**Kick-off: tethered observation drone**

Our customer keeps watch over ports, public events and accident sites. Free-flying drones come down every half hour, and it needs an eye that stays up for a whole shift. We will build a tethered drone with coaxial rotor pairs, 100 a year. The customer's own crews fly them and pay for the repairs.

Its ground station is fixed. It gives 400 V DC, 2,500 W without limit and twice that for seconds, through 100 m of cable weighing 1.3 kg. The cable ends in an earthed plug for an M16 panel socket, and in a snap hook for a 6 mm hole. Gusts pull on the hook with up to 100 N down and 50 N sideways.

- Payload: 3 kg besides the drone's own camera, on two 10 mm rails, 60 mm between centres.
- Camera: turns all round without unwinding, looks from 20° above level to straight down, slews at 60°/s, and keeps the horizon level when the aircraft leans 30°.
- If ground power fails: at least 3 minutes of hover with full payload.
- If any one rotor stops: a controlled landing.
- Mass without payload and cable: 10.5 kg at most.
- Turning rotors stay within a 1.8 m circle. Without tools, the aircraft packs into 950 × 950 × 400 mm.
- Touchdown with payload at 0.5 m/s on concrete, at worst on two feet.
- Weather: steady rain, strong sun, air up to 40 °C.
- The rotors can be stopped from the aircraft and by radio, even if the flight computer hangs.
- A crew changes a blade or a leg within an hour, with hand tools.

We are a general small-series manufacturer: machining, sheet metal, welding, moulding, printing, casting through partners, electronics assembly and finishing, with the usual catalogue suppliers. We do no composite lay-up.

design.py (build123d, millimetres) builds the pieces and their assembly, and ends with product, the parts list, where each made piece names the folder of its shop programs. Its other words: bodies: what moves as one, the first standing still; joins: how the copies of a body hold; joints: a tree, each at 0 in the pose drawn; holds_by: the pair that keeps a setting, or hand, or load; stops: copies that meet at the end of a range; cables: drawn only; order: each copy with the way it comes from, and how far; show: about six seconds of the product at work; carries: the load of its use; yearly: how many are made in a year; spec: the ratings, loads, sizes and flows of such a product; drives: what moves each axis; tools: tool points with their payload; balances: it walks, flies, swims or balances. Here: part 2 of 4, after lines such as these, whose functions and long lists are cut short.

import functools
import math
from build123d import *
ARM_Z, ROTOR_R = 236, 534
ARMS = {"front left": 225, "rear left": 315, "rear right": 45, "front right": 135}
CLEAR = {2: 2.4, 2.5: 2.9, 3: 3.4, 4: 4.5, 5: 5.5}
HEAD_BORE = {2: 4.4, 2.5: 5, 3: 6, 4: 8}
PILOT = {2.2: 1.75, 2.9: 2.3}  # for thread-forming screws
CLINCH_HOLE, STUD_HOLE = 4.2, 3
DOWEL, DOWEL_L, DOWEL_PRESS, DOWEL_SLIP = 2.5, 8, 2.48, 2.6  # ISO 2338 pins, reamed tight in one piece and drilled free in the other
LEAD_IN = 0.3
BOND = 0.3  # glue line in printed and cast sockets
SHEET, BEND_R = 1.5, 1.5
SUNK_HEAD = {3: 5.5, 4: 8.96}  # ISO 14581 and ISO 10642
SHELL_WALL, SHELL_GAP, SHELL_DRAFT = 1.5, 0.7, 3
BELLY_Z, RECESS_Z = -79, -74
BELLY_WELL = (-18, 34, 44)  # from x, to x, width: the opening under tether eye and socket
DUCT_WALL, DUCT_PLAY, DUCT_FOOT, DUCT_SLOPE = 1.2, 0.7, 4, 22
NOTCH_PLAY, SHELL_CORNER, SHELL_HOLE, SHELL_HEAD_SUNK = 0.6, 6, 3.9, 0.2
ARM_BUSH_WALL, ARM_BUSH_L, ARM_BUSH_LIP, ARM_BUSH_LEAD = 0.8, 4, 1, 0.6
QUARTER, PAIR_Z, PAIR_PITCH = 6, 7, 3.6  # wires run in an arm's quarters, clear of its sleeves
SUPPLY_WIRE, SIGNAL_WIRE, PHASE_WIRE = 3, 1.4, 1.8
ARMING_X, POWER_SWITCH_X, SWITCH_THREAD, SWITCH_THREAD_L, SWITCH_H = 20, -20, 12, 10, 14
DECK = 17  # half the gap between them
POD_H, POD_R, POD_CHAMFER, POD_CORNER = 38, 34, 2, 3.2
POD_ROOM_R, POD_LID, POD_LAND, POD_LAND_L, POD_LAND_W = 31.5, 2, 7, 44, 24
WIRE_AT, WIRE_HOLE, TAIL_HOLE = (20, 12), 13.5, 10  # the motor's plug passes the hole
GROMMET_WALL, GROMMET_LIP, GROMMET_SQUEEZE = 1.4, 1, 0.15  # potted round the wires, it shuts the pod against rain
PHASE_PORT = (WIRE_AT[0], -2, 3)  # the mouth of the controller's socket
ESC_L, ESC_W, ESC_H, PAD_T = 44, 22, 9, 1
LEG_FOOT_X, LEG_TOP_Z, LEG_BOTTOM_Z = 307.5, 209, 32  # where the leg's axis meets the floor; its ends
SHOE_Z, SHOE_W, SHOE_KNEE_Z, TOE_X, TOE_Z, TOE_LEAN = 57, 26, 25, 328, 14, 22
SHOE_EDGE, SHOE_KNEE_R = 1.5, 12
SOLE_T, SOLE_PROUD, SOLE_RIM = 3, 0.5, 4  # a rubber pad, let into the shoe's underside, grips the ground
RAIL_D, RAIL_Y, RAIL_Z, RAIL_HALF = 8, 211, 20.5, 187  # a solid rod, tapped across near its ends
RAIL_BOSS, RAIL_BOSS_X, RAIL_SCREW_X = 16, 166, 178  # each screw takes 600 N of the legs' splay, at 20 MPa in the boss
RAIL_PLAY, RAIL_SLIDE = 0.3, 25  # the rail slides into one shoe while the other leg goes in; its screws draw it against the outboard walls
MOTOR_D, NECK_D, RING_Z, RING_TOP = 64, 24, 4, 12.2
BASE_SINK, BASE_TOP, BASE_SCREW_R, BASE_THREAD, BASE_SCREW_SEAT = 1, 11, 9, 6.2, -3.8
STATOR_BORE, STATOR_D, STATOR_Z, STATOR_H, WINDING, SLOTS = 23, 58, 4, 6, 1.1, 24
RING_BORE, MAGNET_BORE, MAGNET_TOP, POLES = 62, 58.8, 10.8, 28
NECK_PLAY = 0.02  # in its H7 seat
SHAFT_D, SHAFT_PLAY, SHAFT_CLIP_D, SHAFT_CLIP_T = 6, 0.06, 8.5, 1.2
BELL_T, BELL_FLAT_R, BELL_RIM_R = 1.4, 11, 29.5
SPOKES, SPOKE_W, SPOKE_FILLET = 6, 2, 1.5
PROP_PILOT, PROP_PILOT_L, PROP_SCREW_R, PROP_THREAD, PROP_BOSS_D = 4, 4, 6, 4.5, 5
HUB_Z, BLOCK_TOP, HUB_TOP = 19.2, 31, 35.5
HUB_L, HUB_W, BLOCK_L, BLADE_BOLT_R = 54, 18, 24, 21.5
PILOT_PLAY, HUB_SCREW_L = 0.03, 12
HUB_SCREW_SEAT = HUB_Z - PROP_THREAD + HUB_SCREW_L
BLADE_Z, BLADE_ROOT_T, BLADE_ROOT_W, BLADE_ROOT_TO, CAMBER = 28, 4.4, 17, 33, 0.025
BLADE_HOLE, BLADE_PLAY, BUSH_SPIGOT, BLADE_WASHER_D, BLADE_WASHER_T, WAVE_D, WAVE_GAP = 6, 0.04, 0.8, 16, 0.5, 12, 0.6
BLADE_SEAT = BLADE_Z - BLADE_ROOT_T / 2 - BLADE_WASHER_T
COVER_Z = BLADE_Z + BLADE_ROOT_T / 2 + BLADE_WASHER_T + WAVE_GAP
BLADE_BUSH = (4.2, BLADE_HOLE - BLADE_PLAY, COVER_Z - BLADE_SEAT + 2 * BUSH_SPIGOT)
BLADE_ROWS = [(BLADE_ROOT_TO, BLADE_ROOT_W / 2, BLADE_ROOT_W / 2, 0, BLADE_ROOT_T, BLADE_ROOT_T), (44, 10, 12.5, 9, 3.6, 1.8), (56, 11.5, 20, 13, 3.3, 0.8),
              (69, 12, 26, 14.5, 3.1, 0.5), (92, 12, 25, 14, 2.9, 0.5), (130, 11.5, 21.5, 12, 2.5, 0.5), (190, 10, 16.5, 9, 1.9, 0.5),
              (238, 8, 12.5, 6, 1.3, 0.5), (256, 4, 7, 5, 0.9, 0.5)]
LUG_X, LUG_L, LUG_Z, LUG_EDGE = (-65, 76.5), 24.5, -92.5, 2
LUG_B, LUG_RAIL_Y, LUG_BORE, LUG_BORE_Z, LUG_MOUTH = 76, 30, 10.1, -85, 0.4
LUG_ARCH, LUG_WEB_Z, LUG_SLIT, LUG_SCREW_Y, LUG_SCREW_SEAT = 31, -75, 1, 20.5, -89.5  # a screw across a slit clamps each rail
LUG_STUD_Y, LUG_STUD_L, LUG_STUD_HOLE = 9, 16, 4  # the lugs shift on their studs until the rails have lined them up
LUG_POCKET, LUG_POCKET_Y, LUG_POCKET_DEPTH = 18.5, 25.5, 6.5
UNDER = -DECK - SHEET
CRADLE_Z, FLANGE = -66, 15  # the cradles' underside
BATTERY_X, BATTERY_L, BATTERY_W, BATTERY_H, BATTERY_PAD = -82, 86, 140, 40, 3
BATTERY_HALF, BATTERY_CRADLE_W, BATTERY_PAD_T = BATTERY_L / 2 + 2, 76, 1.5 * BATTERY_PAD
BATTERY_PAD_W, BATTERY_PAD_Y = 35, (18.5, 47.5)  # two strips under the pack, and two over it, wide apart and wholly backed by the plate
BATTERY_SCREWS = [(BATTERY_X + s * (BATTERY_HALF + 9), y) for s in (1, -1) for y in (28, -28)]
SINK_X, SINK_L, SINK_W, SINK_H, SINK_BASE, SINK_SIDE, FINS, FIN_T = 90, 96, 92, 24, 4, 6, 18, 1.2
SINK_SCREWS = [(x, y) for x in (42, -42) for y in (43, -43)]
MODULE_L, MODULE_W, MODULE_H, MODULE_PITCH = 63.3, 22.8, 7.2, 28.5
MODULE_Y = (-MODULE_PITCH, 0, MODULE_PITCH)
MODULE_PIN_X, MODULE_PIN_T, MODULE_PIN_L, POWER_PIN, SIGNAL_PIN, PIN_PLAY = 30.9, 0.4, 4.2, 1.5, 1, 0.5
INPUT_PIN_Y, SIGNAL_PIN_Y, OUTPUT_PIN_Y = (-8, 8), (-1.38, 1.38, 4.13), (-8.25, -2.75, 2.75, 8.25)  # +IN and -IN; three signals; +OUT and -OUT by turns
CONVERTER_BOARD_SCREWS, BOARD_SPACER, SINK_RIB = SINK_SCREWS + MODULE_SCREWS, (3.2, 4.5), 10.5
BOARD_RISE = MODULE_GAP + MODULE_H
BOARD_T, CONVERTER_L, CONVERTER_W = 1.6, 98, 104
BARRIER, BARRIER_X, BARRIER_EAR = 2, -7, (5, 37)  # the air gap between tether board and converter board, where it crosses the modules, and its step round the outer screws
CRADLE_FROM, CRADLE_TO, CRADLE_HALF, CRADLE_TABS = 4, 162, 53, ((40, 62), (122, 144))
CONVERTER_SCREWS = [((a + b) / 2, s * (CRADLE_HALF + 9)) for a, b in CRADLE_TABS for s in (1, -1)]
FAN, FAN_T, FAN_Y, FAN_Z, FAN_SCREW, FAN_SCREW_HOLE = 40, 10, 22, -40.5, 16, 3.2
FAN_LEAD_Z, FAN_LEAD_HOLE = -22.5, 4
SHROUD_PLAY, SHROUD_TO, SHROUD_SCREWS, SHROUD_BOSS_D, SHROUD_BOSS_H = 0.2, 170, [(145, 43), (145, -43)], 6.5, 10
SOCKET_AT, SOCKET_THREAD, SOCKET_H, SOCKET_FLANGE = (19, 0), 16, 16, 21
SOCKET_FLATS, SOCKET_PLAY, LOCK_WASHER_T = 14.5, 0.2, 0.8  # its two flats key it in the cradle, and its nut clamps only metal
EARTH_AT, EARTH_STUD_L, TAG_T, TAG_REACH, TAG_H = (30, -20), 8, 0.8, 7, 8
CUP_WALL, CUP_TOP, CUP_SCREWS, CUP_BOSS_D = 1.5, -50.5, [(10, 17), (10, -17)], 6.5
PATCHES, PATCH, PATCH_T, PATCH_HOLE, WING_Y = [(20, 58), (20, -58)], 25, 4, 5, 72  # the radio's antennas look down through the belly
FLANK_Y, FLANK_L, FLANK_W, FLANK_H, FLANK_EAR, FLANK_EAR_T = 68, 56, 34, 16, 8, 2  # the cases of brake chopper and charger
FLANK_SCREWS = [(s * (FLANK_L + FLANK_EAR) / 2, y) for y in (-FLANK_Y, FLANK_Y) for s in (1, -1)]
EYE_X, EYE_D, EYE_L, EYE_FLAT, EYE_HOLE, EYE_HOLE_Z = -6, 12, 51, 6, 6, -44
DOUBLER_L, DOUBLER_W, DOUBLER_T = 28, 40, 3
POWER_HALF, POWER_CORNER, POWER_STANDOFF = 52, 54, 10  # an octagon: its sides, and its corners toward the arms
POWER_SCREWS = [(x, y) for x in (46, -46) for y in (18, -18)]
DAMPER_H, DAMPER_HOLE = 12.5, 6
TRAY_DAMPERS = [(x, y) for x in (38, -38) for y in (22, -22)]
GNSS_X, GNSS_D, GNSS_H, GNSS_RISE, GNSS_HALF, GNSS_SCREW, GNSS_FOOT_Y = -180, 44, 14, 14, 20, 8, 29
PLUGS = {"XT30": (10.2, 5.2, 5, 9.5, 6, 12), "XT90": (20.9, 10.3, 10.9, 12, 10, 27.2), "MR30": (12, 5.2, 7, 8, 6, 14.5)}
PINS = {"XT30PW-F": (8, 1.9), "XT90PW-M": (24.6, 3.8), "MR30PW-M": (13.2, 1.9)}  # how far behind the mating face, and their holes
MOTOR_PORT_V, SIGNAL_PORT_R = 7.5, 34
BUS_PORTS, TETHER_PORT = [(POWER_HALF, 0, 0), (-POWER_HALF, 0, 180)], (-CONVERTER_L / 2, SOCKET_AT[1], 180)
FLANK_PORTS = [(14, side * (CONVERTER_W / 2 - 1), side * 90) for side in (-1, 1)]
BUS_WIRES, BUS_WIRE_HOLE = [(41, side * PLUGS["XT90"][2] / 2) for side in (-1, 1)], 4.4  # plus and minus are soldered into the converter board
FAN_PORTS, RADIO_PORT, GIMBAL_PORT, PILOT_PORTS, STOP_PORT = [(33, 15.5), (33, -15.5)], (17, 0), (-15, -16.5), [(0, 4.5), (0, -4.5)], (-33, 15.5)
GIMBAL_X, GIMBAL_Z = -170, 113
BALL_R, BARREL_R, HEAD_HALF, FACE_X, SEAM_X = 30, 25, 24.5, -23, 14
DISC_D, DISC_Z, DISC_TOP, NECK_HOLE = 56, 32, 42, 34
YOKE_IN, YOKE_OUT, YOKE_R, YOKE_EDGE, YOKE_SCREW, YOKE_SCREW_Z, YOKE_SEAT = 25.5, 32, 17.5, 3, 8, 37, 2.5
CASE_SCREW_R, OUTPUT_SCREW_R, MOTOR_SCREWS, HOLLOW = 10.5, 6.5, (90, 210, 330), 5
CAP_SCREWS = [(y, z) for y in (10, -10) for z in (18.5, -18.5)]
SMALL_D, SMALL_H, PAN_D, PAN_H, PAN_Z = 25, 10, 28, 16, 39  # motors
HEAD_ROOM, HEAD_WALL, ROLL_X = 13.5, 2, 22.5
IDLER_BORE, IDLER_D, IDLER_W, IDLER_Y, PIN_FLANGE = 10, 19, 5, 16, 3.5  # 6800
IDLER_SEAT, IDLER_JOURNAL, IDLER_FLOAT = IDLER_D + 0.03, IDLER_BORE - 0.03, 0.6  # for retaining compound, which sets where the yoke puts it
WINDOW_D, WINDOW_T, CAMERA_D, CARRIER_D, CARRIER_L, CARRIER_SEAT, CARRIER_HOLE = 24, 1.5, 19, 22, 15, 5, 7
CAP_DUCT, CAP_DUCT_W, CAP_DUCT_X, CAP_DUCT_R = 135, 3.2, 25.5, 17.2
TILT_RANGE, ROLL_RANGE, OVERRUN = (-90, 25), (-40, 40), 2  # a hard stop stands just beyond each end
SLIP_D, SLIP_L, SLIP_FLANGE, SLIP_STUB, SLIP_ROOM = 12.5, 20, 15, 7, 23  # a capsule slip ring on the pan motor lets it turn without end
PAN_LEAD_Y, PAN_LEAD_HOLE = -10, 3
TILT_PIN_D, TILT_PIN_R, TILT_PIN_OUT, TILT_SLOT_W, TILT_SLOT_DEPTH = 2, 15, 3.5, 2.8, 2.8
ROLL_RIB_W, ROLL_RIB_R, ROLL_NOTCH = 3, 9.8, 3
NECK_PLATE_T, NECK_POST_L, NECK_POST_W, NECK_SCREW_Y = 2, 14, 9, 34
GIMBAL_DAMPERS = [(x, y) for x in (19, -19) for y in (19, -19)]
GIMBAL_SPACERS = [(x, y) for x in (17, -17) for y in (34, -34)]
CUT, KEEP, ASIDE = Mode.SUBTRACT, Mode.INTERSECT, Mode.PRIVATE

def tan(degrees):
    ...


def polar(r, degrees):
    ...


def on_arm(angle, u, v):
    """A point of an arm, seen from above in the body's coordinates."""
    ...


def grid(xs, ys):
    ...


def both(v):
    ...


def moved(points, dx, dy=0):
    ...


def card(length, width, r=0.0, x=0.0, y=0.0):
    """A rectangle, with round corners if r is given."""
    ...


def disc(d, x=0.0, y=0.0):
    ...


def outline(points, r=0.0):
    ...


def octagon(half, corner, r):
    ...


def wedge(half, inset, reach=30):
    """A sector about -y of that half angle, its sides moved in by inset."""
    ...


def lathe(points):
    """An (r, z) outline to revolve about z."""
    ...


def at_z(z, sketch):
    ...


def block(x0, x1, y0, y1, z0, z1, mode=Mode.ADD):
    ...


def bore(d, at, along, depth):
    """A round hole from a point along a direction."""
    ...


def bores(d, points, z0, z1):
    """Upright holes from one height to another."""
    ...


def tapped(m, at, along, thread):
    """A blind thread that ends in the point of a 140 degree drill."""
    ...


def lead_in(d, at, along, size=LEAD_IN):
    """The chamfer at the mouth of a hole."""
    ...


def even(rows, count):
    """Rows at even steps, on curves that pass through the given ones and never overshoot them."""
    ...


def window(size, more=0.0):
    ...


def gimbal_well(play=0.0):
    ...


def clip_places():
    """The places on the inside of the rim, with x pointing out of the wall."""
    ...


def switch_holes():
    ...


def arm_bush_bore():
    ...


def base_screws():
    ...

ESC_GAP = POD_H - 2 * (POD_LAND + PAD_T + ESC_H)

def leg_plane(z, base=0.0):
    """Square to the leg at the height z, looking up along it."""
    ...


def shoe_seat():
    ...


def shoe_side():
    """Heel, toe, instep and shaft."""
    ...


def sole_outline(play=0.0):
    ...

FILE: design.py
def make_shoe(hand):
    """A shoe whose rail leaves toward +y (hand 1) or -y (hand -1)."""
    rail = Plane(origin=(RAIL_Y * math.sqrt(2), 0, RAIL_Z), x_dir=(0, 0, 1), z_dir=(-1, hand, 0))
    with BuildPart() as p:
        with BuildSketch(Plane.XZ) as side:
            add(outline(shoe_side()))
            fillet(side.vertices().filter_by_position(Axis.Y, SHOE_KNEE_Z - 1, SHOE_KNEE_Z + 1), SHOE_KNEE_R)
        extrude(amount=SHOE_W / 2, both=True)
        fillet([e for e in p.edges() if e.center().Z < SHOE_Z - 0.1 and (abs(e.center().Y) > 1 or e.center().Z < TOE_Z + 0.1)], SHOE_EDGE)
        extrude(sole_outline(BOND), SOLE_T, mode=CUT)
        boss = extrude(rail * card(RAIL_BOSS, RAIL_BOSS, 3), RAIL_Y - RAIL_BOSS_X + 4, mode=ASIDE)
        add(boss.split(Plane(rail.offset(RAIL_Y - RAIL_BOSS_X).location * Rot(0, -20, 0)), Keep.BOTTOM))
        extrude(rail.offset(RAIL_Y - RAIL_HALF - RAIL_SLIDE - 0.5) * disc(RAIL_D + RAIL_PLAY, 0, hand * (0.01 - RAIL_PLAY / 2)), 60, mode=CUT)
        across = rail.offset(RAIL_Y - RAIL_SCREW_X)
        bore(CLEAR[4], across.from_local_coords((0, -RAIL_BOSS, 0)), across.y_dir, 2 * RAIL_BOSS)
        extrude(leg_plane(LEG_BOTTOM_Z) * shoe_seat(), 50, mode=CUT)
    return p.part


def make_shoe_a():
    return make_shoe(1)


def make_shoe_b():
    return make_shoe(-1)


def make_sole():
    with BuildPart() as p:
        extrude(sole_outline(), SOLE_T)
    return p.part


def make_rail():
    with BuildPart() as p:
        extrude(Plane.YZ * disc(RAIL_D), RAIL_HALF, both=True)
        for x in both(RAIL_SCREW_X):
            bore(4, (x, -RAIL_D, 0), (0, 1, 0), 2 * RAIL_D)
    return p.part


# ---------------------------------------------------------------- motors and propellers


def bush(bore_d, outer_d, length):
    with BuildPart() as p:
        extrude(disc(outer_d) - disc(bore_d), length)
    return p.part


def make_blade_bush():
    return bush(*BLADE_BUSH)


def hub_screws():
    return grid(both(PROP_SCREW_R), [0])


def blade_bolts():
    return grid(both(BLADE_BOLT_R), [0])


def hub_outline():
    return card(HUB_L, HUB_W, 6)


def hub_block():
    return card(BLOCK_L, HUB_W)


def make_hub():
    """It stands on the bell's face, centred by the shaft's pilot, under two screws."""
    with BuildPart() as p:
        extrude(at_z(HUB_Z, hub_outline()), BLADE_SEAT - HUB_Z)
        extrude(at_z(BLADE_SEAT, hub_block()), BLOCK_TOP - BLADE_SEAT)
        chamfer(p.faces().sort_by(Axis.Z)[-1].edges(), LEAD_IN)
        bores(PROP_PILOT, [(0, 0)], HUB_Z, BLOCK_TOP)
        lead_in(PROP_PILOT, (0, 0, HUB_Z), (0, 0, 1))
        bores(CLEAR[3], hub_screws(), HUB_Z, BLOCK_TOP)
        bores(HEAD_BORE[3], hub_screws(), HUB_SCREW_SEAT, BLOCK_TOP)
        bores(4, blade_bolts(), HUB_Z, BLADE_SEAT)
        bores(BLADE_HOLE, blade_bolts(), BLADE_SEAT - BUSH_SPIGOT, BLADE_SEAT)
    return p.part


def make_hub_cover():
    """It bears on the two bushes, presses a wave washer onto each blade's root, and stands just clear of the hub's block."""
    with BuildPart() as p:
        extrude(at_z(COVER_Z, hub_outline()), HUB_TOP - COVER_Z)
        bores(BLADE_HOLE, blade_bolts(), COVER_Z, COVER_Z + BUSH_SPIGOT)
        with Locations(*((x, y, HUB_TOP) for x, y in blade_bolts())):
            CounterSinkHole(CLEAR[4] / 2, SUNK_HEAD[4] / 2, counter_sink_angle=90)
    return p.part


def blade_sections(hand, low):
    """For each station its radius and nine (y, camber z, thickness) from the leading to the trailing edge.
    hand 1 turns anticlockwise. The swelling edge trails and droops, but on a low blade it leads and rises."""
    places = [(1 - math.cos(math.pi * k / 8)) / 2 for k in range(9)]
    out = []
    for r, straight, swelling, pitch, thick, edge in even(BLADE_ROWS, 26):
        chord, grown = straight + swelling, min(1, (r - BLADE_ROOT_TO) / 30)
        drop = chord * tan(pitch)
        front, high = (swelling, drop - 1.2 * grown) if low else (straight, 0.3 * grown)
        out.append((r, [(hand * (front - f * chord), high - f * drop + 4 * CAMBER * grown * chord * f * (1 - f), edge + (thick - edge) * 2.6 * math.sqrt(f) * (1 - f))
                        for f in places]))
    return out


def blade_root():
    """Flat, and round about its pivot."""
    with BuildPart() as p:
        with BuildSketch():
            add(card(BLADE_ROOT_TO - BLADE_BOLT_R, BLADE_ROOT_W, 0, (BLADE_ROOT_TO + BLADE_BOLT_R) / 2))
            add(disc(BLADE_ROOT_W, BLADE_BOLT_R))
        extrude(amount=BLADE_ROOT_T / 2, both=True)
        bores(BLADE_HOLE, [(BLADE_BOLT_R, 0)], *both(BLADE_ROOT_T))
    return p.part


def make_blade(hand, low):
    sections = []
    for r, points in blade_sections(hand, low):
        upper, lower = ([Vector(r, y, z + side * t / 2) for y, z, t in points] for side in (1, -1))
        curve = lambda row: Edge.make_spline(row, parameters=list(range(len(row))))
        sections.append(Face(Wire([curve(upper), Edge.make_line(upper[-1], lower[-1]), curve(lower[::-1]), Edge.make_line(lower[0], upper[0])])))
    with BuildPart() as p:
        loft(sections)
        add(blade_root())
    return p.part


def make_blade_cw():
    return make_blade(-1, False)


def make_blade_ccw():
    return make_blade(1, False)


def make_low_blade_cw():
    return make_blade(-1, True)


def make_low_blade_ccw():
    return make_blade(1, True)


# ---------------------------------------------------------------- under and on the plates

LUG_THREAD = 8.5


def lug_studs(x=0.0):
    return grid([x], both(LUG_STUD_Y))


def lug_screws():
    return grid([0], both(LUG_SCREW_Y))


def lug_pockets():
    with BuildSketch() as s, Locations(*grid([0], both(LUG_POCKET_Y))):
        RectangleRounded(LUG_POCKET, LUG_POCKET, 5.5)
    return s.sketch


def make_belly_lug():
    """A bridge on two studs, with a slit eye for a rail at each end."""
    with BuildPart() as p:
        extrude(at_z(LUG_Z, card(LUG_L, LUG_B, LUG_EDGE + 0.5)), CRADLE_Z - LUG_Z)
        fillet(p.faces().sort_by(Axis.Z)[0].edges(), LUG_EDGE)
        block(*both(LUG_L), *both(LUG_ARCH / 2), LUG_Z, LUG_WEB_Z, CUT)
        block(*both(LUG_L), *both(LUG_RAIL_Y), LUG_BORE_Z - LUG_SLIT / 2, LUG_BORE_Z + LUG_SLIT / 2, CUT)
        extrude(at_z(CRADLE_Z, lug_pockets()), -LUG_POCKET_DEPTH, mode=CUT)
        for y in both(LUG_RAIL_Y):
            bore(LUG_BORE, (-LUG_L, y, LUG_BORE_Z), (1, 0, 0), 2 * LUG_L)
            for side in (1, -1):
                lead_in(LUG_BORE, (side * LUG_L / 2, y, LUG_BORE_Z), (-side, 0, 0), LUG_MOUTH)
        bores(LUG_STUD_HOLE, lug_studs(), LUG_WEB_Z, CRADLE_Z)
        bores(HEAD_BORE[3], lug_screws(), LUG_Z, LUG_SCREW_SEAT)
        bores(CLEAR[3], lug_screws(), LUG_Z, LUG_BORE_Z)
        for x, y in lug_screws():
            tapped(3, (x, y, LUG_BORE_Z + LUG_SLIT / 2), (0, 0, 1), LUG_THREAD)
    return p.part


def folded(points):
    """The section of a bent sheet, from the corners of its middle line."""
    with BuildSketch() as s:
        with BuildLine():
            FilletPolyline(*points, radius=BEND_R + SHEET / 2)
        trace(line_width=SHEET)
    return s.sketch


def hat(half, floor, top, flange):
    """The middle line of a U with a flange turned out at each side."""
    side = [(half + flange, top), (half, top), (half, floor)]
    return [(-a, z) for a, z in side] + side[::-1]


BATTERY_TAB_W, BATTERY_TAB_H, BATTERY_END, RELIEF = 40, 20, BATTERY_W / 2 + 2 + SHEET / 2, 3


def battery_lug_studs():
    """Their heads lie flush in the floor, so that nothing stands up under the cells."""
    return lug_studs(LUG_X[0] - BATTERY_X)


def make_battery_cradle():
    """A sling for the battery, with a tab at each end. Its origin is over the battery's middle."""
    mid, end = CRADLE_Z + SHEET / 2, BATTERY_END
    with BuildPart() as p:
        extrude(Plane.XZ * folded(hat(BATTERY_HALF + SHEET / 2, mid, UNDER - SHEET / 2, FLANGE)), BATTERY_CRADLE_W / 2, both=True)
        extrude(Plane.YZ * folded([(-end, mid + BATTERY_TAB_H), (-end, mid), (end, mid), (end, mid + BATTERY_TAB_H)]), BATTERY_TAB_W / 2, both=True)
        bores(CLEAR[3], moved(BATTERY_SCREWS, -BATTERY_X), CRADLE_Z, 0)
        bores(STUD_HOLE, battery_lug_studs(), CRADLE_Z, 0)
        extrude(at_z(CRADLE_Z, battery_cradle_window()), SHEET, mode=CUT)
    return p.part


def battery_cradle_window():
    return card(30, 48, 5, -17)


def battery_pad_outline():
    return card(BATTERY_L - 10, BATTERY_PAD_W, 4)


def make_battery_pad():
    with BuildPart() as p:
        extrude(battery_pad_outline(), BATTERY_PAD_T)
    return p.part


def fan_screws():
    return [(s * (FAN_Y + k * FAN_SCREW), FAN_Z + k * FAN_SCREW) for s in (1, -1) for k in (1, -1)]


def cradle_floor_holes():
    return {CLEAR[3]: moved(SINK_SCREWS, SINK_X) + SHROUD_SCREWS + CUP_SCREWS, STUD_HOLE: [EARTH_AT, *lug_studs(LUG_X[1])], PATCH_HOLE: PATCHES}


def socket_section(play=0.0):
    return disc(SOCKET_THREAD + play) & card(SOCKET_FLATS + play, 2 * SOCKET_THREAD)


FAN_WALL_W, FAN_WALL_TOP, TONGUE_W, FAN_HOLE = 94, -20.5, 84, 36


def cradle_tongue():
    """It carries the tether socket, and an antenna under each wing."""
    legs = CRADLE_TABS[0][0]
    return card(2 * (legs - CRADLE_FROM), TONGUE_W, 6, legs) + window((CRADLE_FROM, legs - RELIEF, 2 * WING_Y)) - Pos(*SOCKET_AT) * socket_section(SOCKET_PLAY)


def make_converter_cradle():
    """The floor of the cooling duct, with four legs, a wall for the fans, and a tongue for socket and antennas."""
    mid, (first, _), (_, last) = CRADLE_Z + SHEET / 2, *CRADLE_TABS
    with BuildPart() as p:
        for x0, x1 in CRADLE_TABS:
            extrude(Plane.YZ.offset(x0) * folded(hat(CRADLE_HALF + SHEET / 2, mid, UNDER - SHEET / 2, FLANGE)), x1 - x0)
        extrude(Plane.XZ * folded([(first, mid), (CRADLE_TO - SHEET / 2, mid), (CRADLE_TO - SHEET / 2, FAN_WALL_TOP)]), FAN_WALL_W / 2, both=True)
        block(first, last, *both(CRADLE_HALF - BEND_R - RELIEF), CRADLE_Z, CRADLE_Z + SHEET)
        extrude(at_z(CRADLE_Z, cradle_tongue()), SHEET)
        for d, points in cradle_floor_holes().items():
            bores(d, points, CRADLE_Z, CRADLE_Z + SHEET)
        bores(CLEAR[3], CONVERTER_SCREWS, UNDER - SHEET, UNDER)
        for d, points in ((FAN_HOLE, grid(both(FAN_Y), [FAN_Z])), (CLEAR[4], fan_screws())):
            for y, z in points:
                bore(d, (CRADLE_TO, y, z), (-1, 0, 0), SHEET)
    return p.part


def make_fan_shroud():
    """It joins the heat sink's end to the fan wall, so that the fans draw all their air through the fins."""
    front, brow, back = SINK_X + SINK_L / 2 + SHROUD_PLAY, SINK_X + CONVERTER_L / 2 + 0.5, CRADLE_TO - SHEET - SHROUD_PLAY
    floor, roof, half = CRADLE_Z + SHEET, FAN_WALL_TOP + SHROUD_PLAY, FAN_WALL_W / 2
    base, top = floor + SINK_H, roof + DUCT_WALL
    side = [(front, floor), (back - BEND_R, floor), (back, floor + BEND_R), (back, roof), (SHROUD_TO, roof), (SHROUD_TO, top), (brow, top), (brow, base), (front, base)]
    room = [(front, floor), (back, floor), (back, roof), (brow + DUCT_WALL, roof), (brow + DUCT_WALL, base - SINK_BASE), (front, base - SINK_BASE)]
    with BuildPart() as p:
        extrude(Plane.XZ * outline(side), half, both=True)
        extrude(Plane.XZ * outline(room), half - DUCT_WALL, both=True, mode=CUT)
        for x, y in SHROUD_SCREWS:
            extrude(at_z(floor, disc(SHROUD_BOSS_D, x, y)), SHROUD_BOSS_H)
        bores(PILOT[2.9], SHROUD_SCREWS, floor, floor + SHROUD_BOSS_H)
        for _, y in FAN_PORTS:
            bore(FAN_LEAD_HOLE, (brow, y, FAN_LEAD_Z), (1, 0, 0), DUCT_WALL)
    return p.part


def make_well_cup():
    """It shuts the belly's well against fingers, and rises round the tether eye. Two screws hold it under the cradle's tongue, clear of the socket."""
    rim, x0, x1 = RECESS_Z + SHELL_WALL + 0.7, BELLY_WELL[0], CRADLE_FROM - 0.5 - CUP_WALL
    with BuildPart() as p:
        for wall, mode in ((CUP_WALL, Mode.ADD), (0, CUT)):
            extrude(at_z(rim, window(BELLY_WELL, wall)), CRADLE_Z - CUP_WALL + wall - rim, mode=mode)
            extrude(at_z(rim, window((x0, x1, BELLY_WELL[2]), wall)), CUP_TOP - CUP_WALL + wall - rim, mode=mode)
        bores(EYE_D + 1, [(EYE_X, 0)], rim, CUP_TOP)
        bores(SOCKET_FLANGE + 1, [SOCKET_AT], rim, CUP_TOP)
        for x, y in CUP_SCREWS:
            extrude(at_z(rim, disc(CUP_BOSS_D, x, y)), CRADLE_Z - rim)
        bores(PILOT[2.9], CUP_SCREWS, rim, CRADLE_Z)
    return p.part


def sink_outline():
    """The extruded section: a base on top, a stout wall at each side, fins between, and a rib under each screw between the modules."""
    pitch = (SINK_W - 2 * SINK_SIDE + FIN_T) / (FINS + 1)
    with BuildSketch() as s:
        add(card(SINK_W, SINK_H, 0, 0, SINK_H / 2))
        for y in ((k - FINS / 2) * pitch for k in range(FINS + 1)):
            base = SINK_RIB if abs(abs(y) - MODULE_PITCH / 2) < pitch else SINK_BASE
            add(card(pitch - FIN_T, 2 * (SINK_H - base), 1.2, y), mode=CUT)
    return s.sketch


SINK_THREAD = 7.5


def make_heat_sink():
    with BuildPart() as p:
        extrude(Plane.YZ * sink_outline(), SINK_L / 2, both=True)
        for x, y in SINK_SCREWS:
            tapped(3, (x, y, 0), (0, 0, 1), SINK_THREAD)
        for x, y in CONVERTER_BOARD_SCREWS:
            tapped(3, (x, y, SINK_H), (0, 0, -1), SINK_THREAD)
    return p.part


def converter_half(side):
    """The modules bridge two boards: the tether's (-1), with an ear for each outer screw, and that of the bus (1), with a tongue for the inner ones."""
    (ear_x, ear_y), gap = BARRIER_EAR, side * BARRIER / 2
    half = [(side * CONVERTER_L / 2, CONVERTER_W / 2), (ear_x + gap, CONVERTER_W / 2), (ear_x + gap, ear_y - gap), (BARRIER_X + gap, ear_y - gap)]
    return outline(half + [(x, -y) for x, y in half[::-1]], 2)


def converter_screws(side):
    return [(x, y) for x, y in CONVERTER_BOARD_SCREWS if (x > 0 or x == 0 and abs(y) < BARRIER_EAR[1]) == (side > 0)]


def power_outline():
    return octagon(POWER_HALF, POWER_CORNER, 3)


def motor_ports():
    """Two sockets look into each arm: for its upper and its lower motor controller."""
    return [(*on_arm(a, POWER_CORNER - 1, v), a) for a in ARMS.values() for v in both(MOTOR_PORT_V)]


def module_pins(y=0.0):
    """Their places by their width."""
    return {POWER_PIN: moved(grid([-MODULE_PIN_X], INPUT_PIN_Y) + grid([MODULE_PIN_X], OUTPUT_PIN_Y), 0, y), SIGNAL_PIN: moved(grid([-MODULE_PIN_X], SIGNAL_PIN_Y), 0, y)}


def make_board(sketch, screws, sockets, holes=()):
    with BuildPart() as p:
        extrude(sketch, BOARD_T)
        for d, points in [(3.2, screws), *holes]:
            bores(d, points, 0, BOARD_T)
        for name, ports in sockets.items():
            (behind, d), pitch = PINS[name], PLUGS[name[:4]][2]
            bores(d, [at for x, y, look in ports for at in moved([on_arm(look, -behind, v) for v in both(pitch / 2)], x, y)], 0, BOARD_T)
    return p.part


def module_holes(side):
    return [(width + PIN_PLAY, own) for y in MODULE_Y for width, points in module_pins(y).items() if (own := [at for at in points if at[0] * side > 0])]


def make_tether_board():
    return make_board(converter_half(-1), converter_screws(-1), {"MR30PW-M": [TETHER_PORT]}, module_holes(-1))


def make_converter_board():
    return make_board(converter_half(1), converter_screws(1), {"XT30PW-F": FLANK_PORTS}, [(BUS_WIRE_HOLE, BUS_WIRES), *module_holes(1)])


def make_power_board():
    return make_board(power_outline(), POWER_SCREWS, {"XT90PW-M": BUS_PORTS, "XT30PW-F": motor_ports()})


EYE_THREAD, EYE_FLAT_L = 10.5, 15


def make_tether_eye():
    """A post under the centre of gravity, flattened and drilled for the tether's snap hook."""
    r = EYE_D / 2
    with BuildPart() as p:
        revolve(lathe([(0, 0), (r - 0.5, 0), (r, -0.5), (r, 2 - EYE_L), (r - 2, -EYE_L), (0, -EYE_L)]), Axis.Z)
        for side in (1, -1):
            block(side * EYE_FLAT / 2, side * EYE_D, -r, r, -EYE_L, EYE_FLAT_L - EYE_L, CUT)
        bore(EYE_HOLE, (-r, 0, EYE_HOLE_Z), (1, 0, 0), EYE_D)
        tapped(5, (0, 0, 0), (0, 0, -1), EYE_THREAD)
    return p.part


def pierced(sketch, holes):
    return sketch - [disc(d, x, y) for d, points in holes.items() for x, y in points]


def make_plate(sketch):
    with BuildPart() as p:
        extrude(sketch, SHEET)
    return p.part


def doubler_outline():
    """One on each side of the lower plate spreads the tether's pull."""
    return card(DOUBLER_L, DOUBLER_W, 10) - disc(CLEAR[5])


def make_eye_doubler():
    with BuildPart() as p:
        extrude(doubler_outline(), DOUBLER_T)
    return p.part

def tray_outline():
    return pierced(card(90, 58, 7), {DAMPER_HOLE: TRAY_DAMPERS, 24: [(0, 0)]})


def make_controller_tray():
    return make_plate(tray_outline())


GNSS_BRACKET_W = 26


def make_antenna_bracket():
    with BuildPart() as p:
        extrude(Plane.YZ * folded(hat(GNSS_HALF, GNSS_RISE - SHEET / 2, SHEET / 2, FLANGE)), GNSS_BRACKET_W / 2, both=True)
        bores(CLEAR[3], grid([0], both(GNSS_FOOT_Y) + both(GNSS_SCREW)), 0, GNSS_RISE)
    return p.part


# ---------------------------------------------------------------- gimbal


def ring(r):
    return [polar(r, a) for a in MOTOR_SCREWS]


def neck_screws():
    return grid([0], both(NECK_SCREW_Y))


def damper_plate_outline():
    return pierced(card(52, 80, 7), {DAMPER_HOLE: GIMBAL_DAMPERS, CLEAR[3]: GIMBAL_SPACERS + neck_screws(), SLIP_ROOM: [(0, 0)]})


def gimbal_plate_outline():
    return pierced(card(52, 52, 7), {DAMPER_HOLE: GIMBAL_DAMPERS, CLEAR[2]: ring(CASE_SCREW_R), SLIP_D + 0.2: [(0, 0)], PAN_LEAD_HOLE: [(0, PAN_LEAD_Y)]})


def make_damper_plate():
    return make_plate(damper_plate_outline())


def make_gimbal_plate():
    return make_plate(gimbal_plate_outline())


NECK_PLATE_H = GIMBAL_Z + PAN_Z + PAN_H + SHEET + DAMPER_H - ARM_Z - BELLY_Z


def make_neck_plate():
    """It hangs from the damper plate, flush in the belly's opening, and catches the gimbal if a damper tears."""
    with BuildPart() as p:
        extrude(gimbal_well(NOTCH_PLAY), NECK_PLATE_T)
        for x, y in neck_screws():
            post = card(NECK_POST_L, NECK_POST_W, 2, x, y)
            extrude(post & gimbal_well(NOTCH_PLAY), NECK_PLATE_H)
            extrude(at_z(NECK_PLATE_T + 0.5, post), NECK_PLATE_H - NECK_PLATE_T - 0.5)
        bores(NECK_HOLE, [(0, 0)], 0, NECK_PLATE_T)
        bores(PILOT[2.9], neck_screws(), NECK_PLATE_H - 10, NECK_PLATE_H)
    return p.part


DISC_SEAT, DUCT_Z = DISC_Z + 4, DISC_Z + 3.5


def make_pan_disc():
    """It hangs on the pan motor and carries a yoke arm on each flat. A duct leads the harness to the tilt motor's side."""
    with BuildPart() as p:
        extrude(at_z(DISC_Z, disc(DISC_D)), DISC_TOP - DISC_Z)
        fillet(p.edges().filter_by(GeomType.CIRCLE), 1)
        block(*both(DISC_D), *both(YOKE_IN), DISC_Z, DISC_TOP, KEEP)
        bores(PAN_D + 0.8, [(0, 0)], PAN_Z, DISC_TOP)
        bores(CLEAR[2], ring(OUTPUT_SCREW_R), DISC_Z, DISC_TOP)
        bores(HEAD_BORE[2], ring(OUTPUT_SCREW_R), DISC_Z, DISC_SEAT)
        bores(HOLLOW, [(0, 0)], DUCT_Z - 2, DISC_TOP)
        bore(4, (0, 0, DUCT_Z), (0, -1, 0), DISC_D)
        for x, side in grid(both(YOKE_SCREW), (1, -1)):
            bore(PILOT[2.2], (x, side * YOKE_IN, YOKE_SCREW_Z), (0, -side, 0), 6.5)
    return p.part


def yoke_outline():
    with BuildSketch() as s:
        Circle(YOKE_R)
        add(card(2 * YOKE_R, DISC_TOP, 0, 0, DISC_TOP / 2))
        fillet(s.vertices().group_by(Axis.Y)[-1], 4)
    return s.sketch


def yoke_screws():
    return [(x, -y) for x, y in ring(CASE_SCREW_R)] + grid(both(YOKE_SCREW), [YOKE_SCREW_Z])


def yoke_duct():
    return card(HOLLOW + 1, DUCT_Z + HOLLOW + 1, 2.9, 0, DUCT_Z / 2)


def tilt_slot():
    """The track of the head's stop pin."""
    more = OVERRUN - math.degrees((TILT_SLOT_W - TILT_PIN_D) / 2 / TILT_PIN_R)
    first, last = TILT_RANGE[0] - more, TILT_RANGE[1] + more
    with BuildSketch() as s:
        with BuildLine():
            arc = CenterArc((0, 0), TILT_PIN_R, first, last - first)
        SlotArc(arc, TILT_SLOT_W)
    return s.sketch


YOKE_T, YOKE_DUCT = YOKE_OUT - YOKE_IN, 4.5


def make_yoke_arm():
    """Drawn flat, its inner face on z = 0 and its top toward +y."""
    with BuildPart() as p:
        extrude(yoke_outline(), YOKE_T)
        fillet(p.faces().sort_by(Axis.Z)[-1].edges(), YOKE_EDGE)
        extrude(yoke_duct(), YOKE_DUCT, mode=CUT)
        extrude(tilt_slot(), TILT_SLOT_DEPTH, mode=CUT)
        bores(CLEAR[2], yoke_screws(), 0, YOKE_T)
        bores(HEAD_BORE[2], yoke_screws(), YOKE_T - YOKE_SEAT, YOKE_T)
    return p.part


def head_body(x0, x1):
    """A ball trimmed to a barrel, flat where the yoke passes."""
    with BuildPart() as p:
        Sphere(BALL_R, rotation=(0, 90, 0))
        extrude(Plane.YZ.offset(x0) * (disc(2 * BARREL_R) & card(2 * HEAD_HALF, 2 * BALL_R)), x1 - x0, mode=KEEP)
    return p.part


ROLL_FACE = Plane.YZ.offset(ROLL_X)
TILT_SIDE = Plane(origin=(0, -YOKE_IN, 0), x_dir=(-1, 0, 0), z_dir=(0, -1, 0))
CAP_SEAT, ROLL_SEAT = SEAM_X + 2, ROLL_X + 2


def make_head():
    """The front shell: a window ahead, the tilt motor's pocket to port, the idler bearing's seat and the stop pin to starboard, and a rib that stops the roll."""
    with BuildPart() as p:
        add(head_body(FACE_X, SEAM_X))
        extrude(Plane.YZ.offset(FACE_X + 2 * WINDOW_T) * card(2 * HEAD_ROOM, 2 * HEAD_ROOM + 3, 6), BALL_R * 2, mode=CUT)
        block(FACE_X + 2 * WINDOW_T, ROLL_X - SMALL_H - CARRIER_L + ROLL_NOTCH - 0.5, *both(ROLL_RIB_W / 2), -HEAD_ROOM - 2, -ROLL_RIB_R)
        bore(TILT_PIN_D + 0.1, (-TILT_PIN_R, HEAD_HALF, 0), (0, -1, 0), DOWEL_L - TILT_PIN_OUT)
        bore(WINDOW_D + 2 * BOND, (FACE_X, 0, 0), (1, 0, 0), WINDOW_T)
        bore(WINDOW_D - 4, (FACE_X, 0, 0), (1, 0, 0), 2 * WINDOW_T)
        extrude(TILT_SIDE * disc(SMALL_D + 0.8), -SMALL_H, mode=CUT)
        extrude(TILT_SIDE * (disc(HOLLOW) + [disc(CLEAR[2], *at) for at in ring(OUTPUT_SCREW_R)]), -SMALL_H - HEAD_WALL - 1, mode=CUT)
        bore(SMALL_D + 0.8, (0, IDLER_Y + IDLER_W, 0), (0, 1, 0), BALL_R)
        bore(IDLER_SEAT, (0, IDLER_Y, 0), (0, 1, 0), BALL_R)
        bore(IDLER_D - 2, (0, 0, 0), (0, 1, 0), BALL_R)
        for y, z in CAP_SCREWS:
            bore(PILOT[2.2], (SEAM_X, y, z), (-1, 0, 0), 7)
    return p.part


def make_head_cap():
    """The back shell holds the roll motor; a duct leads round it to its hollow shaft."""
    duct = outline([(SEAM_X, -2), (CAP_DUCT_X, -2), (CAP_DUCT_X, 12), (21, CAP_DUCT_R), (SEAM_X, CAP_DUCT_R)])
    with BuildPart() as p:
        add(head_body(SEAM_X, BALL_R + 1))
        extrude(ROLL_FACE * disc(SMALL_D + 0.8), -BALL_R, mode=CUT)
        extrude(Rot(CAP_DUCT, 0, 0) * duct, CAP_DUCT_W / 2, both=True, mode=CUT)
        for points, seat in ((ring(CASE_SCREW_R), ROLL_SEAT), (CAP_SCREWS, CAP_SEAT)):
            for y, z in points:
                bore(CLEAR[2] + 0.1, (0, y, z), (1, 0, 0), BALL_R)
                bore(HEAD_BORE[2] + 0.2, (seat, y, z), (1, 0, 0), BALL_R)
    return p.part


def pin_profile():
    """From the tip of the journal to the face that lies on the yoke arm, at z = 0."""
    r, tip, shoulder = IDLER_JOURNAL / 2, IDLER_Y - YOKE_IN, IDLER_Y + IDLER_W + IDLER_FLOAT - YOKE_IN
    return [(r - LEAD_IN, tip), (r, tip + LEAD_IN), (r, shoulder), (r + 1, shoulder), (r + 1, -PIN_FLANGE), (SMALL_D / 2, -PIN_FLANGE), (SMALL_D / 2, 0)]


def make_tilt_pin():
    with BuildPart() as p:
        revolve(lathe([(HOLLOW / 2, IDLER_Y - YOKE_IN), *pin_profile(), (HOLLOW / 2, 0)]), Axis.Z)
        bores(2, ring(CASE_SCREW_R), -PIN_FLANGE, 0)
    return p.part


CARRIER_FLOOR = 2


def carrier_bore():
    """From the mouth to the floor; the face that lies on the roll motor is z = 0."""
    r = CAMERA_D / 2 + 0.03
    return [(r + LEAD_IN, -CARRIER_L), (r, LEAD_IN - CARRIER_L), (r, -CARRIER_SEAT), (r - 0.8, -CARRIER_SEAT), (r - 0.8, -CARRIER_FLOOR), (CARRIER_HOLE / 2, -CARRIER_FLOOR), (CARRIER_HOLE / 2, 0)]


def roll_notch():
    """The track of the head's rib, in the carrier's mouth."""
    return wedge(ROLL_RANGE[1] + OVERRUN, -ROLL_RIB_W / 2, CARRIER_D)


def make_camera_carrier():
    with BuildPart() as p:
        revolve(lathe([*carrier_bore(), (CARRIER_D / 2, 0), (CARRIER_D / 2, -CARRIER_L)]), Axis.Z)
        bores(CLEAR[2], ring(OUTPUT_SCREW_R), -CARRIER_FLOOR, 0)
        extrude(at_z(-CARRIER_L, roll_notch()), ROLL_NOTCH, mode=CUT)
    return p.part


# ---------------------------------------------------------------- bought parts

HEADS = {"ISO4762": {2: (3.8, 2, 1.5), 2.5: (4.5, 2.5, 2), 3: (5.5, 3, 2.5), 4: (7, 4, 3)}, "ISO7380": {3: (5.7, 1.65, 2), 4: (7.6, 2.2, 2.5), 5: (9.5, 2.75, 3)},
         "ISO14581": {3: (SUNK_HEAD[3], 0, 2)}, "ISO10642": {4: (SUNK_HEAD[4], 0, 2.5)},
         "TAPPING": {2.2: (4.2, 1.8, 1.5), 2.9: (5.5, 2.4, 2), 3.9: (7.4, 3.24, 2.5)}}


def make_turned(points):
    with BuildPart() as p:
        revolve(lathe(points), Axis.Z)
    return p.part


@functools.cache
def make_screw(standard, d, length):
    across, high, key = HEADS[standard][d]
    r, rim = d / 2, across / 2
    head = {"ISO4762": [(r, 0), (rim, 0), (rim, high)], "ISO7380": [(r, 0), (rim, 0), (rim, 0.2 * high), (0.75 * rim, 0.7 * high), (0.45 * rim, high)],
            "TAPPING": [(r, 0), (rim, 0), (rim, 0.55 * high), (0.65 * rim, high)]}.get(standard, [(r, r - rim), (rim, 0)])
    tip = (0.1 * d, 0.8 * d) if standard == "TAPPING" else (0.38 * d, 0.12 * d)
    with BuildPart() as p:
        revolve(lathe([(0, -length), (tip[0], -length), (r, tip[1] - length), *head, (0, high)]), Axis.Z)
        with BuildSketch(Plane.XY.offset(high)):
            RegularPolygon(key / 2, 6, major_radius=False)
        extrude(amount=-0.4 * d, mode=CUT)
    return p.part


def make_ring(bore_d, outer_d, z0, z1):
    return make_turned([(bore_d / 2, z0), (outer_d / 2, z0), (outer_d / 2, z1), (bore_d / 2, z1)])


def make_dowel(d=DOWEL):
    r, end = d / 2, d / 10
    return make_turned([(0, 0), (r - end, 0), (r, end), (r, DOWEL_L - end), (r - end, DOWEL_L), (0, DOWEL_L)])


def make_stud(length):
    return make_turned([(0, 0), (1.5, 0), (1.5, length - 0.4), (1.15, length), (0, length)])


def make_clinch_nut():
    return make_turned([(1.5, -0.9), (CLINCH_HOLE / 2, -0.9), (CLINCH_HOLE / 2, 0), (3.15, 0), (3.15, 1.5), (1.5, 1.5)])


def make_motor_base():
    r, neck = (SHAFT_D + SHAFT_PLAY) / 2, (NECK_D - NECK_PLAY) / 2
    with BuildPart() as p:
        revolve(lathe([(r, -BASE_SINK), (neck - LEAD_IN, -BASE_SINK), (neck, LEAD_IN - BASE_SINK), (neck, STATOR_Z), (STATOR_BORE / 2, STATOR_Z),
                       (STATOR_BORE / 2, BASE_TOP), (r, BASE_TOP)]), Axis.Z)
        bores(3, base_screws(), -BASE_SINK, BASE_THREAD - BASE_SINK)
    return p.part


def bell_windows():
    with BuildSketch() as s:
        add(disc(2 * BELL_RIM_R - 0.4) - disc(2 * BELL_FLAT_R - 2))
        with PolarLocations(MOTOR_D / 4, SPOKES):
            Rectangle(MOTOR_D / 2, SPOKE_W, mode=CUT)
        fillet(s.vertices(), SPOKE_FILLET)
    return s.sketch


def make_bell():
    """An open cage of thin spokes on a slim shaft, which a clip holds under the base."""
    rim, shaft, pilot, under, clip = RING_BORE / 2, SHAFT_D / 2, (PROP_PILOT - PILOT_PLAY) / 2, HUB_Z - BELL_T, -BASE_SINK - SHAFT_PLAY
    with BuildPart() as p:
        revolve(lathe([(0, HUB_Z), (BELL_FLAT_R, HUB_Z), (rim, RING_TOP), (rim, MAGNET_TOP), (BELL_RIM_R, MAGNET_TOP), (BELL_RIM_R, RING_TOP - 0.9),
                       (BELL_FLAT_R, under), (0, under)]), Axis.Z)
        extrude(bell_windows(), HUB_Z, mode=CUT)
        revolve(lathe([(0, clip - SHAFT_CLIP_T), (SHAFT_CLIP_D / 2, clip - SHAFT_CLIP_T), (SHAFT_CLIP_D / 2, clip), (shaft, clip), (shaft, BASE_TOP + SHAFT_PLAY),
                       (SHAFT_CLIP_D / 2, BASE_TOP + SHAFT_PLAY), (SHAFT_CLIP_D / 2, RING_TOP), (shaft, RING_TOP + 1), (shaft, HUB_Z), (pilot, HUB_Z),
                       (pilot, HUB_Z + PROP_PILOT_L - LEAD_IN), (pilot - LEAD_IN, HUB_Z + PROP_PILOT_L), (0, HUB_Z + PROP_PILOT_L)]), Axis.Z)
        for x, y in hub_screws():
            extrude(at_z(HUB_Z, disc(PROP_BOSS_D, x, y)), -PROP_THREAD)
        bores(3, hub_screws(), HUB_Z - PROP_THREAD, HUB_Z)
    return p.part


def make_stator():
    """A laminated pack, wound tooth by tooth."""
    with BuildPart() as p:
        with BuildSketch(Plane.XY.offset(STATOR_Z)):
            Circle(STATOR_D / 2)
            with PolarLocations(STATOR_D / 2 - 4, SLOTS, start_angle=180 / SLOTS):
                Rectangle(13, 1.4, mode=CUT)
            Circle(STATOR_BORE / 2, mode=CUT)
        extrude(amount=STATOR_H)
        with BuildSketch(Plane.XY.offset(STATOR_Z - WINDING)), PolarLocations(STATOR_D / 2 - 6, SLOTS):
            Rectangle(7.5, 3.2)
        extrude(amount=STATOR_H + 2 * WINDING)
    return p.part


def make_magnet_ring():
    with BuildPart() as p:
        extrude(at_z(RING_Z, disc(MOTOR_D) - disc(RING_BORE)), RING_TOP - RING_Z)
        with BuildSketch(Plane.XY.offset(RING_Z)), PolarLocations(MAGNET_BORE / 2 + 1, POLES):
            Rectangle(2, 5.4)
        extrude(amount=MAGNET_TOP - RING_Z)
    return p.part


def make_case(length, width, high, r, threads=()):
    """A unit in a plain case, with M3 threads in its underside."""
    with BuildPart() as p:
        extrude(card(length, width, r) if r < width / 2 else disc(width), high)
        if threads:
            bores(3, threads, 0, 6)
    return p.part


def make_flanged_case():
    with BuildPart() as p:
        extrude(card(FLANK_L + 2 * FLANK_EAR, FLANK_W, 3), FLANK_EAR_T)
        extrude(card(FLANK_L, FLANK_W), FLANK_H)
        bores(CLEAR[3], moved(FLANK_SCREWS[:2], 0, FLANK_Y), 0, FLANK_EAR_T)
    return p.part


def plug_section(kind, inset=0.0):
    """Two bevelled corners key it."""
    w, h = PLUGS[kind][0] / 2 - inset, PLUGS[kind][1] / 2 - inset
    bevel = 0.6 * h
    return Plane.YZ * Pos(0, h + inset) * outline([(-w, -h), (w - bevel, -h), (w, bevel - h), (w, h - bevel), (w - bevel, h), (-w, h)])


def make_female(kind):
    """It lies on z = 0, with its mating face on x = 0 and its nose toward +x."""
    *_, body, nose, _ = PLUGS[kind]
    with BuildPart() as p:
        extrude(plug_section(kind), body, dir=(-1, 0, 0))
        extrude(plug_section(kind, 0.8), nose, dir=(1, 0, 0))
    return p.part


def make_male(kind):
    """It lies as it does on the female's nose."""
    *_, nose, length = PLUGS[kind]
    with BuildPart() as p:
        extrude(plug_section(kind), length, dir=(1, 0, 0))
        extrude(plug_section(kind, 0.8), nose + 0.3, dir=(1, 0, 0), mode=CUT)
    return p.part


PHASE_PORT_AT = Pos(*PHASE_PORT) * Rot(0, 0, -90)


def make_motor_controller():
    """As it lies in the pod, with the motor's socket on a lug at its side."""
    (x, y, z), (wide, high, _, _, nose, length) = PHASE_PORT, PLUGS["MR30"]
    with BuildPart() as p:
        extrude(at_z(ESC_GAP / 2, card(ESC_W, ESC_L, 2)), ESC_H)
        block(0, x - wide / 4, y - length, y - nose - 1, z, z + high)
        add(PHASE_PORT_AT * make_male("MR30"))
    return p.part


def make_converter_module():
    with BuildPart() as p:
        extrude(card(MODULE_L, MODULE_W), MODULE_H)
        for width, points in module_pins().items():
            with BuildSketch(Plane.XY.offset(MODULE_H)), Locations(*points):
                Rectangle(MODULE_PIN_T, width)
            extrude(amount=MODULE_PIN_L)
    return p.part


def make_grommet():
    r, lip, inside, under = WIRE_HOLE / 2 + GROMMET_SQUEEZE, WIRE_HOLE / 2 + GROMMET_LIP, WIRE_HOLE / 2 - GROMMET_WALL, -POD_LID - GROMMET_LIP
    return make_turned([(inside, GROMMET_LIP), (lip, GROMMET_LIP), (lip, 0), (r, 0), (r, -POD_LID), (lip, -POD_LID), (lip, under), (inside, under)])


def phase_wires():
    """Where they lie side by side in the grommet."""
    return (0, *both(PLUGS["MR30"][2] / 2))


def make_grommet_potting():
    """It fills the grommet round the wires, once their plug has passed."""
    with BuildPart() as p:
        extrude(at_z(GROMMET_LIP, disc(WIRE_HOLE - 2 * GROMMET_WALL)), -POD_LID - 2 * GROMMET_LIP)
        bores(PHASE_WIRE, grid(phase_wires(), [0]), *both(POD_H))
    return p.part


def supply_lane(side, pole):
    return side * QUARTER, side * PAIR_Z - pole * PAIR_PITCH / 2


def signal_lane(side):
    return -side * QUARTER, side * QUARTER


def make_arm_potting():
    """It fills the outer bush round the wires, so that no water passes from a pod into the hull."""
    with BuildPart() as p:
        extrude(at_z(-ARM_BUSH_L, arm_bush_bore()), ARM_BUSH_L + ARM_BUSH_LIP)
        bores(SUPPLY_WIRE, [supply_lane(side, pole) for side, pole in grid(both(1), both(1))], *both(ARM_BUSH_L))
        bores(SIGNAL_WIRE, [signal_lane(side) for side in both(1)], *both(ARM_BUSH_L))
    return p.part


def make_slip_ring_case():
    """It stands in the gimbal plate's hole, on its flange."""
    r, flange, inside = SLIP_D / 2, SLIP_FLANGE / 2, HOLLOW / 2 + 0.02
    return make_turned([(inside, 0), (r, 0), (r, SHEET), (flange, SHEET), (flange, SHEET + 1), (r, SHEET + 1), (r, SLIP_L), (0, SLIP_L), (0, SLIP_L - 2), (inside, SLIP_L - 2)])


def make_slip_ring_rotor():
    """Its stub is bonded in the pan motor's hollow shaft."""
    r = HOLLOW / 2 - 0.02
    return make_turned([(0, -SLIP_STUB), (r - LEAD_IN, -SLIP_STUB), (r, LEAD_IN - SLIP_STUB), (r, SLIP_L - 2.1), (0, SLIP_L - 2.1)])


def make_damper():
    """A hollow silicone ball that buttons into two plates."""
    r = DAMPER_HOLE / 2
    lower = [(1.5, -SHEET - 1.5), (r + 0.6, -SHEET - 1.5), (r + 1.2, -SHEET), (r, -SHEET), (r, 0), (r + 1.5, 0), (r + 1.5, 1.5), (r + 2.8, 4.5)]
    return make_turned(lower + [(a, DAMPER_H - z) for a, z in lower[::-1]] + [(1.5, DAMPER_H - 2), (r + 1, DAMPER_H / 2), (1.5, 2)])


def make_fan():
    with BuildPart() as p:
        extrude(card(FAN, FAN, 3) - disc(FAN - 2), FAN_T)
        extrude(disc(18), FAN_T)
        with BuildSketch(), PolarLocations(FAN / 4 + 4, 7):
            Rectangle(13, 4, rotation=25)
        extrude(amount=FAN_T - 3)
        bores(FAN_SCREW_HOLE, grid(both(FAN_SCREW), both(FAN_SCREW)), 0, FAN_T)
    return p.part


def make_tether_socket():
    flange = SOCKET_FLANGE / 2
    with BuildPart() as p:
        revolve(lathe([(0, -1), (5.5, -1), (5.5, -6.4), (7.5, -6.4), (7.5, -2), (flange, -2), (flange, 0), (6.5, 0), (6.5, SOCKET_H), (0, SOCKET_H)]), Axis.Z)
        extrude(socket_section(), 8)
    return p.part


def make_panel_nut(thread):
    with BuildPart() as p:
        with BuildSketch():
            RegularPolygon(thread / 2 + 1.5, 6, major_radius=False)
            Circle(thread / 2, mode=CUT)
        extrude(amount=3)
    return p.part


def make_lock_nut():
    with BuildPart() as p:
        with BuildSketch():
            RegularPolygon(2.75, 6, major_radius=False)
        extrude(amount=2.4)
        extrude(disc(5), 4)
        bores(3, [(0, 0)], 0, 4)
    return p.part


def make_earth_tag():
    """A ring terminal with its barrel bent upright."""
    with BuildPart() as p:
        extrude(disc(6.5) + card(3.6, TAG_REACH, 0, 0, -TAG_REACH / 2) - disc(3.2), TAG_T)
        extrude(disc(3.6, 0, -TAG_REACH), TAG_H)
    return p.part


def make_switch(mushroom):
    r = SWITCH_THREAD / 2
    button = [(0, -10), (5, -9.5), (9, -8), (9, -6), (4, -6)] if mushroom else [(0, -4.5), (4, -4)]
    return make_turned([*button, (4, -2), (r + 1.5, -2), (r + 1.5, 0), (r, 0), (r, SWITCH_THREAD_L), (5, SWITCH_THREAD_L), (5, SWITCH_H), (0, SWITCH_H)])


GIMBAL_THREAD, GIMBAL_SHAFT = 4.7, 7.4


def make_motor_case(d, high):
    """The fixed half of a gimbal motor, under its mounting face."""
    with BuildPart() as p:
        extrude(disc(d) - disc(GIMBAL_SHAFT + SHAFT_PLAY), 0.1 - high / 2)
        bores(2, ring(CASE_SCREW_R), -GIMBAL_THREAD, 0)
    return p.part


def make_motor_output(d, high):
    """The turning half, with the hollow shaft."""
    r, top = GIMBAL_SHAFT / 2, -high / 2 - 0.1
    with BuildPart() as p:
        revolve(lathe([(HOLLOW / 2, -high), (d / 2, -high), (d / 2, top), (r, top), (r, -0.5), (HOLLOW / 2, -0.5)]), Axis.Z)
        bores(2, ring(OUTPUT_SCREW_R), -high, GIMBAL_THREAD - high)
    return p.part


def make_camera():
    r = CAMERA_D / 2
    return make_turned([(0, 0), (r, 0), (r, -18), (7.5, -18), (7.5, -26.5), (5.5, -26.5), (5, -25.5), (0, -26)])


# ---------------------------------------------------------------- where the copies lie

FLIP, TURN = Rot(180, 0, 0), Rot(0, 0, 180)
BODY = Pos(0, 0, ARM_Z)
FLOOR_AT = [Rot(0, 0, a) for a in ARMS.values()]
ARM_AT = [BODY * at for at in FLOOR_AT]
HANDS = [1 if a % 180 == 45 else -1 for a in ARMS.values()]  # 1 where an arm's +y faces the body's side
ROOT_AT = [at * (Location() if hand > 0 else FLIP) for at, hand in zip(ARM_AT, HANDS)]
POD_AT = [at * Pos(ROTOR_R, 0) * way for at in ARM_AT for way in (Location(), FLIP)]
MOTOR_AT = [at * Pos(0, 0, POD_H / 2) for at in POD_AT]
HUB_AT = [at * Rot(0, 0, 90) for at in MOTOR_AT]
ROTORS = [f"{arm} {level} rotor" for arm in ARMS for level in ("upper", "lower")]
# The two rotors of a pod turn opposite ways, and the starboard pods opposite to the port ones. A rotor's blades are a balanced pair.
BLADES = ["Blade CW", "Low blade CCW", "Blade CW", "Low blade CCW", "Blade CCW", "Blade CW", "Blade CCW", "Low blade CW"]
PIVOT_AT = [hub * turn * Pos(BLADE_BOLT_R, 0) for hub in HUB_AT for turn in (Location(), TURN)]
FOLDS = [f"{arm} {level} blade {n}" for arm in ARMS for level in ("upper", "lower") for n in (1, 2)]
CLIP_AT = [BODY * at for at in clip_places()]
GIMBAL = Pos(GIMBAL_X, 0, GIMBAL_Z)
PAN_AT, TILT_AT, ROLL_AT = GIMBAL * Pos(0, 0, PAN_Z + PAN_H), GIMBAL * TILT_SIDE.location, GIMBAL * ROLL_FACE.location
YOKE_AT = [GIMBAL * turn * Plane.XZ.offset(YOKE_IN).location for turn in (Location(), TURN)]
PIN_AT = GIMBAL * Plane(origin=(0, YOKE_IN, 0), x_dir=(1, 0, 0), z_dir=(0, 1, 0)).location
CARRIER_AT = ROLL_AT * Pos(0, 0, -SMALL_H)
DAMPER_PLATE_AT = PAN_AT * Pos(0, 0, SHEET + DAMPER_H)
SINK_AT = BODY * Pos(SINK_X, 0, CRADLE_Z + SHEET)
CONVERTER_Z = CRADLE_Z + SHEET + SINK_H + BOARD_RISE
POWER_Z, TOP = UNDER + POWER_STANDOFF, DECK + SHEET
LID_TOP, CRADLE_TOP = TOP + SHEET, CRADLE_Z + SHEET
TRAY_Z, BATTERY_Z = LID_TOP + DAMPER_H, CRADLE_TOP + BATTERY_PAD
FAN_WALL = Plane.YZ.offset(CRADLE_TO)
POWER_TOP, CONVERTER_TOP = BODY * Pos(0, 0, POWER_Z + BOARD_T), BODY * Pos(SINK_X, 0, CONVERTER_Z + BOARD_T)
MOTOR_PORT_AT = [POWER_TOP * Pos(x, y) * Rot(0, 0, a) for x, y, a in motor_ports()]
BUS_PORT_AT = [POWER_TOP * Pos(x, y) * Rot(0, 0, a) * TURN for x, y, a in BUS_PORTS]
TETHER_PORT_AT = CONVERTER_TOP * Pos(*TETHER_PORT[:2]) * Rot(0, 0, TETHER_PORT[2]) * TURN
FLANK_PORT_AT = [CONVERTER_TOP * Pos(x, y) * Rot(0, 0, a) for x, y, a in FLANK_PORTS]
SWITCH_AT = [BODY * Plane(origin=at, x_dir=(1, 0, 0), z_dir=along).location for at, along in switch_holes()]
LUG_AT = [BODY * Pos(x, 0) for x in LUG_X]
RAIL_AT = [turn * Pos(0, -RAIL_Y, RAIL_Z) for turn in (Location(), TURN)]


def spots(place, points, z, down=False):
    """Places at points of a piece, at the height z; down turns them over."""
    return [place * Pos(x, y, z) * (FLIP if down else Location()) for x, y in points]


def blade_places(kind):
    return [hub * Pos(0, 0, BLADE_Z) * turn * (FLIP if k % 2 else Location()) for k, hub in enumerate(HUB_AT) if BLADES[k] == kind for turn in (Location(), TURN)]


def each(places, inner):
    return [at * more for at in places for more in inner]
